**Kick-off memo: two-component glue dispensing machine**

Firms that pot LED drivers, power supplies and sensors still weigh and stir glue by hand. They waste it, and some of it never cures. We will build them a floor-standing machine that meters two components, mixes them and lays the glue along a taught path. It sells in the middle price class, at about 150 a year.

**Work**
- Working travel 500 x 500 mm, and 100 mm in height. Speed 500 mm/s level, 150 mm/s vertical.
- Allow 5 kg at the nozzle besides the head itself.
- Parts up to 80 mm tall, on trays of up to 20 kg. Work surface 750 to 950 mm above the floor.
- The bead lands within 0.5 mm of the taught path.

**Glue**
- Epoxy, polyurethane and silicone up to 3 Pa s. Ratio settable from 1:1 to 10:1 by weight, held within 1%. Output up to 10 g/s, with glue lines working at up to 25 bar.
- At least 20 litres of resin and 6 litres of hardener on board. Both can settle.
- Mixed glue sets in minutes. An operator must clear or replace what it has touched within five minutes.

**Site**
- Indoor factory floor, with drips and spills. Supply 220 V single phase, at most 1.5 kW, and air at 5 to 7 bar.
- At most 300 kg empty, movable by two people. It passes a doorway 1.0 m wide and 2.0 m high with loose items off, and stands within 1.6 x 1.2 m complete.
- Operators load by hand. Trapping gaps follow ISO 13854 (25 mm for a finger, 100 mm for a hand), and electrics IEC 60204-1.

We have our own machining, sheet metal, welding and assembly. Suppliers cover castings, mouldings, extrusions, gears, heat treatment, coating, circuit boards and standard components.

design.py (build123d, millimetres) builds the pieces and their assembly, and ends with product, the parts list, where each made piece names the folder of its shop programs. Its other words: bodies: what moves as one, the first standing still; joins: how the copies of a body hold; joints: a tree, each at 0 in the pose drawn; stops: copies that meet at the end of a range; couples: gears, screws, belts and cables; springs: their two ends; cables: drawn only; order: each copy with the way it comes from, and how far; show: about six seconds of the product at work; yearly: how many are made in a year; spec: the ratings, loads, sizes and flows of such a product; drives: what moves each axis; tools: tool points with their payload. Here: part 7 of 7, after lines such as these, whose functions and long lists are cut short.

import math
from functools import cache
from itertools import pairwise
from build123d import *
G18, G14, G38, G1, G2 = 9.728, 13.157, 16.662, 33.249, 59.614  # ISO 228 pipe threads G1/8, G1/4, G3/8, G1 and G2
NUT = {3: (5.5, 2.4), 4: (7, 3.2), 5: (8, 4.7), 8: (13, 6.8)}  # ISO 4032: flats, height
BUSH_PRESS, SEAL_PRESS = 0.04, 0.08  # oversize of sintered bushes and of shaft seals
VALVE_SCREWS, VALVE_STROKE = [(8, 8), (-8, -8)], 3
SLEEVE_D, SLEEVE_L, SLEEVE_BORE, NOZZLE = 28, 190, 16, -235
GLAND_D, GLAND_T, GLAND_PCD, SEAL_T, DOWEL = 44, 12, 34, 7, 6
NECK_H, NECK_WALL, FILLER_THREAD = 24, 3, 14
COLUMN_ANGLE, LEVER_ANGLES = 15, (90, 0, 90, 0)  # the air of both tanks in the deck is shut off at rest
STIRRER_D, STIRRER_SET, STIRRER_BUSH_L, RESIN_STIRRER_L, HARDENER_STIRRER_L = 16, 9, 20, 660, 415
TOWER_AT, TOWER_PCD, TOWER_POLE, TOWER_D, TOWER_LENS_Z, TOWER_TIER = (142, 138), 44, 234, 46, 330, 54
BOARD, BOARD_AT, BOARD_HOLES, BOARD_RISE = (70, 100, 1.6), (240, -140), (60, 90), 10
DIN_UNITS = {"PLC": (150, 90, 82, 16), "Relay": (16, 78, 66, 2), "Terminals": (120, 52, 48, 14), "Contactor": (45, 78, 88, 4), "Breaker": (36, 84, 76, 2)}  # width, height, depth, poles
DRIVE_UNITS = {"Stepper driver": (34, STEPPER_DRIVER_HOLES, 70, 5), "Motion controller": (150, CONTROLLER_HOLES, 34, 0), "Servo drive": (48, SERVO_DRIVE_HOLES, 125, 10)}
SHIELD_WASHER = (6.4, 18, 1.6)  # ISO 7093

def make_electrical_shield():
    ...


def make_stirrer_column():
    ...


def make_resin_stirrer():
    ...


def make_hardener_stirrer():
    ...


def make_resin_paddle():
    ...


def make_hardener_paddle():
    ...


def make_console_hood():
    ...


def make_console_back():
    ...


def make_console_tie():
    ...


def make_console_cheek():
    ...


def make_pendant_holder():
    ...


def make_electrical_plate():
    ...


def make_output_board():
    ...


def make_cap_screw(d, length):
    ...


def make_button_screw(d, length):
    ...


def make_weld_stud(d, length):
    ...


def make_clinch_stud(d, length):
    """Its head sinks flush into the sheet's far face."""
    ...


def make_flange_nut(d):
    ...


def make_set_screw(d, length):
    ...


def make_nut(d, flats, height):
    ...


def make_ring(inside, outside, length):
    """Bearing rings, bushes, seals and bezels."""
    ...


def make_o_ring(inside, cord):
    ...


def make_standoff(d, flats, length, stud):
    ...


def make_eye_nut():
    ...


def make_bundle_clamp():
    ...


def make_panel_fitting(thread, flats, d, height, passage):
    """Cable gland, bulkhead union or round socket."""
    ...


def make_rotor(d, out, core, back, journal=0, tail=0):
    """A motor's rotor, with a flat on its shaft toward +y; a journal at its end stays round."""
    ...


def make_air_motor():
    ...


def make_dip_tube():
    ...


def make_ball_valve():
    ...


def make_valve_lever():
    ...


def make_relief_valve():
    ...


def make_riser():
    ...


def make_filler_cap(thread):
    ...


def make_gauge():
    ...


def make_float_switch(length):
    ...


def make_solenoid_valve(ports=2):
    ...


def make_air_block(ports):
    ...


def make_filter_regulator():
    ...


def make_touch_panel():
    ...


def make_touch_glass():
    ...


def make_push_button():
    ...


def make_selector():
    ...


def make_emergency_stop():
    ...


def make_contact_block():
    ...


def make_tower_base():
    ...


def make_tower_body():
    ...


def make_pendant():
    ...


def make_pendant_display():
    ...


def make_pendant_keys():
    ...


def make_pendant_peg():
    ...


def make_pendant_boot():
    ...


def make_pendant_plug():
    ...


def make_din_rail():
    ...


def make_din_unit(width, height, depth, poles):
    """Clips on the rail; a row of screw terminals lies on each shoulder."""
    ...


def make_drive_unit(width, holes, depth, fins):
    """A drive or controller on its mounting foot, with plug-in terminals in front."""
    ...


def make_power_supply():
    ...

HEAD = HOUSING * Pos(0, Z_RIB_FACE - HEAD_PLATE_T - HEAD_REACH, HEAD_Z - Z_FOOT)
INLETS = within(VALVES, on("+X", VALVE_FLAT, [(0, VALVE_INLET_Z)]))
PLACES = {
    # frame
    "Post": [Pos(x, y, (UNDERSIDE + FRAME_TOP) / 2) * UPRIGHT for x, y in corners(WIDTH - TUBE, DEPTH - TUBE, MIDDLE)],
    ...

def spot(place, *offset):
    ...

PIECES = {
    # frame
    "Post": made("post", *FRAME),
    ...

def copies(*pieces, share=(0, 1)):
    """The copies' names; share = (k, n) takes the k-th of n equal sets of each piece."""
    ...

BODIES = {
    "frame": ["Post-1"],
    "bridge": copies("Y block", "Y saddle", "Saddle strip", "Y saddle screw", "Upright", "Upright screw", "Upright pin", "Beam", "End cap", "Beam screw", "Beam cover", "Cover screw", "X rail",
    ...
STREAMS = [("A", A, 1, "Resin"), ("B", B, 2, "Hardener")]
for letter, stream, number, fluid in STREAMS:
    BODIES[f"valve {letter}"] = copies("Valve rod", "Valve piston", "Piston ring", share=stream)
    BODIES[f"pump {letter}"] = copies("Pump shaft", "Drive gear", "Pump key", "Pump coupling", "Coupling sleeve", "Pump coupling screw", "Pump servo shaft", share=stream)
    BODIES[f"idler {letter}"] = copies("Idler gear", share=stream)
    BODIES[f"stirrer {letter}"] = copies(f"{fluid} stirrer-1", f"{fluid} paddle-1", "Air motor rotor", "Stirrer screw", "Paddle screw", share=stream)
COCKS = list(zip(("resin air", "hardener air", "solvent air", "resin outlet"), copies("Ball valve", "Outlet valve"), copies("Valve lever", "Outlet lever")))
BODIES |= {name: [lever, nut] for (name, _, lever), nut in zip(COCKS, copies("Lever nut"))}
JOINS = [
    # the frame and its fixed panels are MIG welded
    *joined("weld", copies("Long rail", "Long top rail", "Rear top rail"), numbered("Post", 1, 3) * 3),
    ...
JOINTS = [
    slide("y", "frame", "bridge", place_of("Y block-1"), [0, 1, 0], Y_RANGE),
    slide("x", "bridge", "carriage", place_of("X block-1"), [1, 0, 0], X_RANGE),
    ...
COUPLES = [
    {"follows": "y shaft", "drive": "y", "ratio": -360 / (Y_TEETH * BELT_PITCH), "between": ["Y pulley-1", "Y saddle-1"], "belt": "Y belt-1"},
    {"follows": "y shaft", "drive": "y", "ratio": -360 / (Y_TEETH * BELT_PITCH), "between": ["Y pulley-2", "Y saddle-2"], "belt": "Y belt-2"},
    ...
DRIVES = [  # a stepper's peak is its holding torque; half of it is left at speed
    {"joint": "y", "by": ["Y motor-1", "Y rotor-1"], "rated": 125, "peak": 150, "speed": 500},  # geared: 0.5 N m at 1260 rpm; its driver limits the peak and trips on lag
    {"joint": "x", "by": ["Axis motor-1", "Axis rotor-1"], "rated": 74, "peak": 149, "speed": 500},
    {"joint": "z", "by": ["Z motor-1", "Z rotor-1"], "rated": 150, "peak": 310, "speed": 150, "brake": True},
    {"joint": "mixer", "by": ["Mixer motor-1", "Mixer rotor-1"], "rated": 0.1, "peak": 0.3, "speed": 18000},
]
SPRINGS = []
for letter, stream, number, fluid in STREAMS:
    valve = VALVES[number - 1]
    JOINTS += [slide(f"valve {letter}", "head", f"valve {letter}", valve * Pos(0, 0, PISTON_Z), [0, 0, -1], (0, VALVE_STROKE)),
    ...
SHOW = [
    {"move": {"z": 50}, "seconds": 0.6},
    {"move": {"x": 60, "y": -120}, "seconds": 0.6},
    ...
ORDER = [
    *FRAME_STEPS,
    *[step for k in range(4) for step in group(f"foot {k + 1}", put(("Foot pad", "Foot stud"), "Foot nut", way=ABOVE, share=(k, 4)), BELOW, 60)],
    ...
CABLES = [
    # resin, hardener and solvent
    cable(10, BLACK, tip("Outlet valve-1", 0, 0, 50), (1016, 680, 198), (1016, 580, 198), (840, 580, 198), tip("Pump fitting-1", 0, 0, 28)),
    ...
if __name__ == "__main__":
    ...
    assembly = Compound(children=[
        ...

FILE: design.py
        *[at * make_eye_nut() for at in PLACES["Eye nut"]],  # Eye nut
        *[at * make_nut(8, *NUT[8]) for at in PLACES["Lid nut"]],  # Lid nut
        *[at * make_ball_valve() for at in PLACES["Ball valve"]],  # Ball valve
        *[at * make_valve_lever() for at in PLACES["Valve lever"]],  # Valve lever
        *[at * make_ball_valve() for at in PLACES["Outlet valve"]],  # Outlet valve
        *[at * make_valve_lever() for at in PLACES["Outlet lever"]],  # Outlet lever
        *[at * make_nut(5, *NUT[5]) for at in PLACES["Lever nut"]],  # Lever nut
        *[at * make_riser() for at in PLACES["Riser"]],  # Riser
        *[at * make_relief_valve() for at in PLACES["Relief valve"]],  # Relief valve
        *[at * make_gauge() for at in PLACES["Gauge"]],  # Gauge
        *[at * make_ring(round(G2 - 2 * NECK_WALL), G2, NECK_H) for at in PLACES["Resin filler"]],  # Resin filler
        *[at * make_filler_cap(G2) for at in PLACES["Resin filler cap"]],  # Resin filler cap
        *[at * make_ring(round(G1 - 2 * NECK_WALL), G1, NECK_H) for at in PLACES["Pot filler"]],  # Pot filler
        *[at * make_filler_cap(G1) for at in PLACES["Pot filler cap"]],  # Pot filler cap
        *[at * make_dip_tube() for at in PLACES["Dip tube"]],  # Dip tube
        *[at * make_float_switch(490) for at in PLACES["Resin float"]],  # Resin float
        *[at * make_float_switch(250) for at in PLACES["Pot float"]],  # Pot float
        *[at * make_stirrer_column() for at in PLACES["Stirrer column"]],  # Stirrer column
        *[at * make_weld_stud(5, 16) for at in PLACES["Column stud"]],  # Column stud
        *[at * make_flange_nut(5) for at in PLACES["Column nut"]],  # Column nut
        *[at * make_o_ring(32, 2) for at in PLACES["Column ring"]],  # Column ring
        *[at * make_ring(STIRRER_D, 30 + SEAL_PRESS, SEAL_T) for at in PLACES["Stirrer seal"]],  # Stirrer seal
        *[at * make_ring(STIRRER_D + 0.06, 20 + BUSH_PRESS, STIRRER_BUSH_L) for at in PLACES["Stirrer bush"]],  # Stirrer bush
        *[at * make_air_motor() for at in PLACES["Air motor"]],  # Air motor
        *[at * make_rotor(8, 22, 40, 40) for at in PLACES["Air motor rotor"]],  # Air motor rotor
        *[at * make_cap_screw(5, 16) for at in PLACES["Air motor screw"]],  # Air motor screw
        *[at * make_resin_stirrer() for at in PLACES["Resin stirrer"]],  # Resin stirrer
        *[at * make_hardener_stirrer() for at in PLACES["Hardener stirrer"]],  # Hardener stirrer
        *[at * make_set_screw(4, 4) for at in PLACES["Stirrer screw"]],  # Stirrer screw
        *[at * make_resin_paddle() for at in PLACES["Resin paddle"]],  # Resin paddle
        *[at * make_hardener_paddle() for at in PLACES["Hardener paddle"]],  # Hardener paddle
        *[at * make_cap_screw(5, 16) for at in PLACES["Paddle screw"]],  # Paddle screw
        *[at * make_console_hood() for at in PLACES["Console hood"]],  # Console hood
        *[at * make_console_back() for at in PLACES["Console back"]],  # Console back
        *[at * make_console_cheek() for at in PLACES["Console cheek"]],  # Console cheek
        *[at * make_console_tie() for at in PLACES["Console tie"]],  # Console tie
        *[at * make_cap_screw(6, 10) for at in PLACES["Console screw"]],  # Console screw
        *[at * make_button_screw(4, 10) for at in PLACES["Earth screw"]],  # Earth screw
        *[at * make_nut(4, *NUT[4]) for at in PLACES["Earth nut"]],  # Earth nut
        *[at * make_touch_panel() for at in PLACES["Touch panel"]],  # Touch panel
        *[at * make_touch_glass() for at in PLACES["Touch glass"]],  # Touch glass
        *[at * make_nut(4, *NUT[4]) for at in PLACES["Screen nut"]],  # Screen nut
        *[at * make_push_button() for at in PLACES["Start button"]],  # Start button
        *[at * make_selector() for at in PLACES["Selector"]],  # Selector
        *[at * make_push_button() for at in PLACES["Stop button"]],  # Stop button
        *[at * make_emergency_stop() for at in PLACES["Emergency stop"]],  # Emergency stop
        *[at * make_ring(22, 30, 7) for at in PLACES["Bezel"]],  # Bezel
        *[at * make_contact_block() for at in PLACES["Start contact"]],  # Start contact
        *[at * make_contact_block() for at in PLACES["Selector contact"]],  # Selector contact
        *[at * make_contact_block() for at in PLACES["Stop contact"]],  # Stop contact
        *[at * make_contact_block() for at in PLACES["Emergency contact"]],  # Emergency contact
        *[at * make_tower_base() for at in PLACES["Tower base"]],  # Tower base
        *[at * make_ring(14, 18, TOWER_POLE + 16) for at in PLACES["Tower pole"]],  # Tower pole
        *[at * make_tower_body() for at in PLACES["Tower body"]],  # Tower body
        *[at * make_ring(30, TOWER_D, TOWER_TIER - 3) for at in PLACES["Green lens"]],  # Green lens
        *[at * make_ring(30, TOWER_D, TOWER_TIER - 3) for at in PLACES["Amber lens"]],  # Amber lens
        *[at * make_ring(30, TOWER_D, TOWER_TIER - 3) for at in PLACES["Red lens"]],  # Red lens
        *[at * make_cap_screw(4, 10) for at in PLACES["Tower screw"]],  # Tower screw
        *[at * make_pendant_holder() for at in PLACES["Pendant holder"]],  # Pendant holder
        *[at * make_pendant_peg() for at in PLACES["Pendant peg"]],  # Pendant peg
        *[at * make_nut(4, *NUT[4]) for at in PLACES["Holder nut"]],  # Holder nut

        *[at * make_pendant() for at in PLACES["Pendant"]],  # Pendant
        *[at * make_pendant_display() for at in PLACES["Pendant display"]],  # Pendant display
        *[at * make_pendant_keys() for at in PLACES["Pendant keys"]],  # Pendant keys
        *[at * make_pendant_boot() for at in PLACES["Pendant boot"]],  # Pendant boot
        *[at * make_panel_fitting(16, 19, 16, 11, 8) for at in PLACES["Pendant socket"]],  # Pendant socket
        *[at * make_nut(16, 19, 3) for at in PLACES["Socket nut"]],  # Socket nut
        *[at * make_pendant_plug() for at in PLACES["Pendant plug"]],  # Pendant plug
        *[at * make_electrical_plate() for at in PLACES["Electrical plate"]],  # Electrical plate
        *[at * make_cap_screw(6, 12) for at in PLACES["Plate screw"]],  # Plate screw
        *[at * make_button_screw(4, 8) for at in PLACES["Plate earth screw"]],  # Plate earth screw
        *[at * make_din_rail() for at in PLACES["DIN rail"]],  # DIN rail
        *[at * make_button_screw(4, 8) for at in PLACES["DIN rail screw"]],  # DIN rail screw
        *[at * make_din_unit(*DIN_UNITS["PLC"]) for at in PLACES["PLC"]],  # PLC
        *[at * make_din_unit(*DIN_UNITS["Relay"]) for at in PLACES["Relay"]],  # Relay
        *[at * make_din_unit(*DIN_UNITS["Terminals"]) for at in PLACES["Terminals"]],  # Terminals
        *[at * make_din_unit(*DIN_UNITS["Contactor"]) for at in PLACES["Contactor"]],  # Contactor
        *[at * make_din_unit(*DIN_UNITS["Breaker"]) for at in PLACES["Breaker"]],  # Breaker
        *[at * make_drive_unit(*DRIVE_UNITS["Stepper driver"]) for at in PLACES["Stepper driver"]],  # Stepper driver
        *[at * make_drive_unit(*DRIVE_UNITS["Motion controller"]) for at in PLACES["Motion controller"]],  # Motion controller
        *[at * make_drive_unit(*DRIVE_UNITS["Servo drive"]) for at in PLACES["Servo drive"]],  # Servo drive
        *[at * make_cap_screw(4, 10) for at in PLACES["Driver screw"]],  # Driver screw
        *[at * make_power_supply() for at in PLACES["Control supply"]],  # Control supply
        *[at * make_power_supply() for at in PLACES["Drive supply"]],  # Drive supply
        *[at * make_button_screw(4, 10) for at in PLACES["Supply screw"]],  # Supply screw
        *[at * make_output_board() for at in PLACES["Output board"]],  # Output board
        *[at * make_standoff(3, 5.5, BOARD_RISE, 5) for at in PLACES["Board standoff"]],  # Board standoff
        *[at * make_button_screw(3, 6) for at in PLACES["Board screw"]],  # Board screw
        *[at * make_electrical_shield() for at in PLACES["Electrical shield"]],  # Electrical shield
        *[at * make_ring(*SHIELD_WASHER) for at in PLACES["Shield washer"]],  # Shield washer
        *[at * make_button_screw(6, 12) for at in PLACES["Shield screw"]],  # Shield screw
        *[at * make_solenoid_valve() for at in PLACES["Solenoid valve"]],  # Solenoid valve
        *[at * make_solenoid_valve(3) for at in PLACES["Solvent valve"]],  # Solvent valve
        *[at * make_solenoid_valve() for at in PLACES["Purge valve"]],  # Purge valve
        *[at * make_cap_screw(3, 25) for at in PLACES["Solenoid screw"]],  # Solenoid screw
        *[at * make_nut(3, *NUT[3]) for at in PLACES["Solenoid nut"]],  # Solenoid nut
        *[at * make_filter_regulator() for at in PLACES["Filter regulator"]],  # Filter regulator
        *[at * make_air_block(5) for at in PLACES["Main air block"]],  # Main air block
        *[at * make_air_block(5) for at in PLACES["Tank air block"]],  # Tank air block
        *[at * make_clinch_stud(4, 10) for at in PLACES["Air stud"]],  # Air stud
        *[at * make_flange_nut(4) for at in PLACES["Air stud nut"]],  # Air stud nut
        *[at * make_clinch_stud(6, 12) for at in PLACES["Bundle stud"]],  # Bundle stud
        *[at * make_bundle_clamp() for at in PLACES["Bundle clamp"]],  # Bundle clamp
    ])

product = {
    "name": "Two-component glue dispensing machine",
    "yearly": 150,
    "pieces": PIECES,
    "bodies": BODIES,
    "joins": JOINS,
    "joints": JOINTS,
    "couples": COUPLES,
    "drives": DRIVES,
    "springs": SPRINGS,
    "stops": [{"joint": f"valve {letter}", "at": at, "between": copies(*meet, share=stream)} for letter, stream, _, _ in STREAMS
              for at, meet in ((0, ("Valve rod", "Valve body")), (VALVE_STROKE, ("Valve piston", "Valve cartridge")))]
    + [{"joint": name, "at": end - angle, "between": [lever, valve]} for (name, valve, lever), angle in zip(COCKS, LEVER_ANGLES) for end in (0, 90)],
    "tools": [{"on": "Mixer tube-1", "at": spot(HEAD, 0, 0, NOZZLE), "payload_kg": 5}],
    "cables": CABLES,
    "order": ORDER,
    "show": SHOW,
    "spec": {"grams": 260000, "volts": 220, "watts": 1500,
             "flows": [{"of": fluid.lower(), "bar": 25, "in": spot(inlet, 0, 40, 24), "out": spot(HEAD, 0, 0, NOZZLE + 1),
                        "open": {f"valve {letter}": VALVE_STROKE}, "shut": {f"valve {letter}": 0}} for (letter, _, _, fluid), inlet in zip(STREAMS, INLETS)]},
}
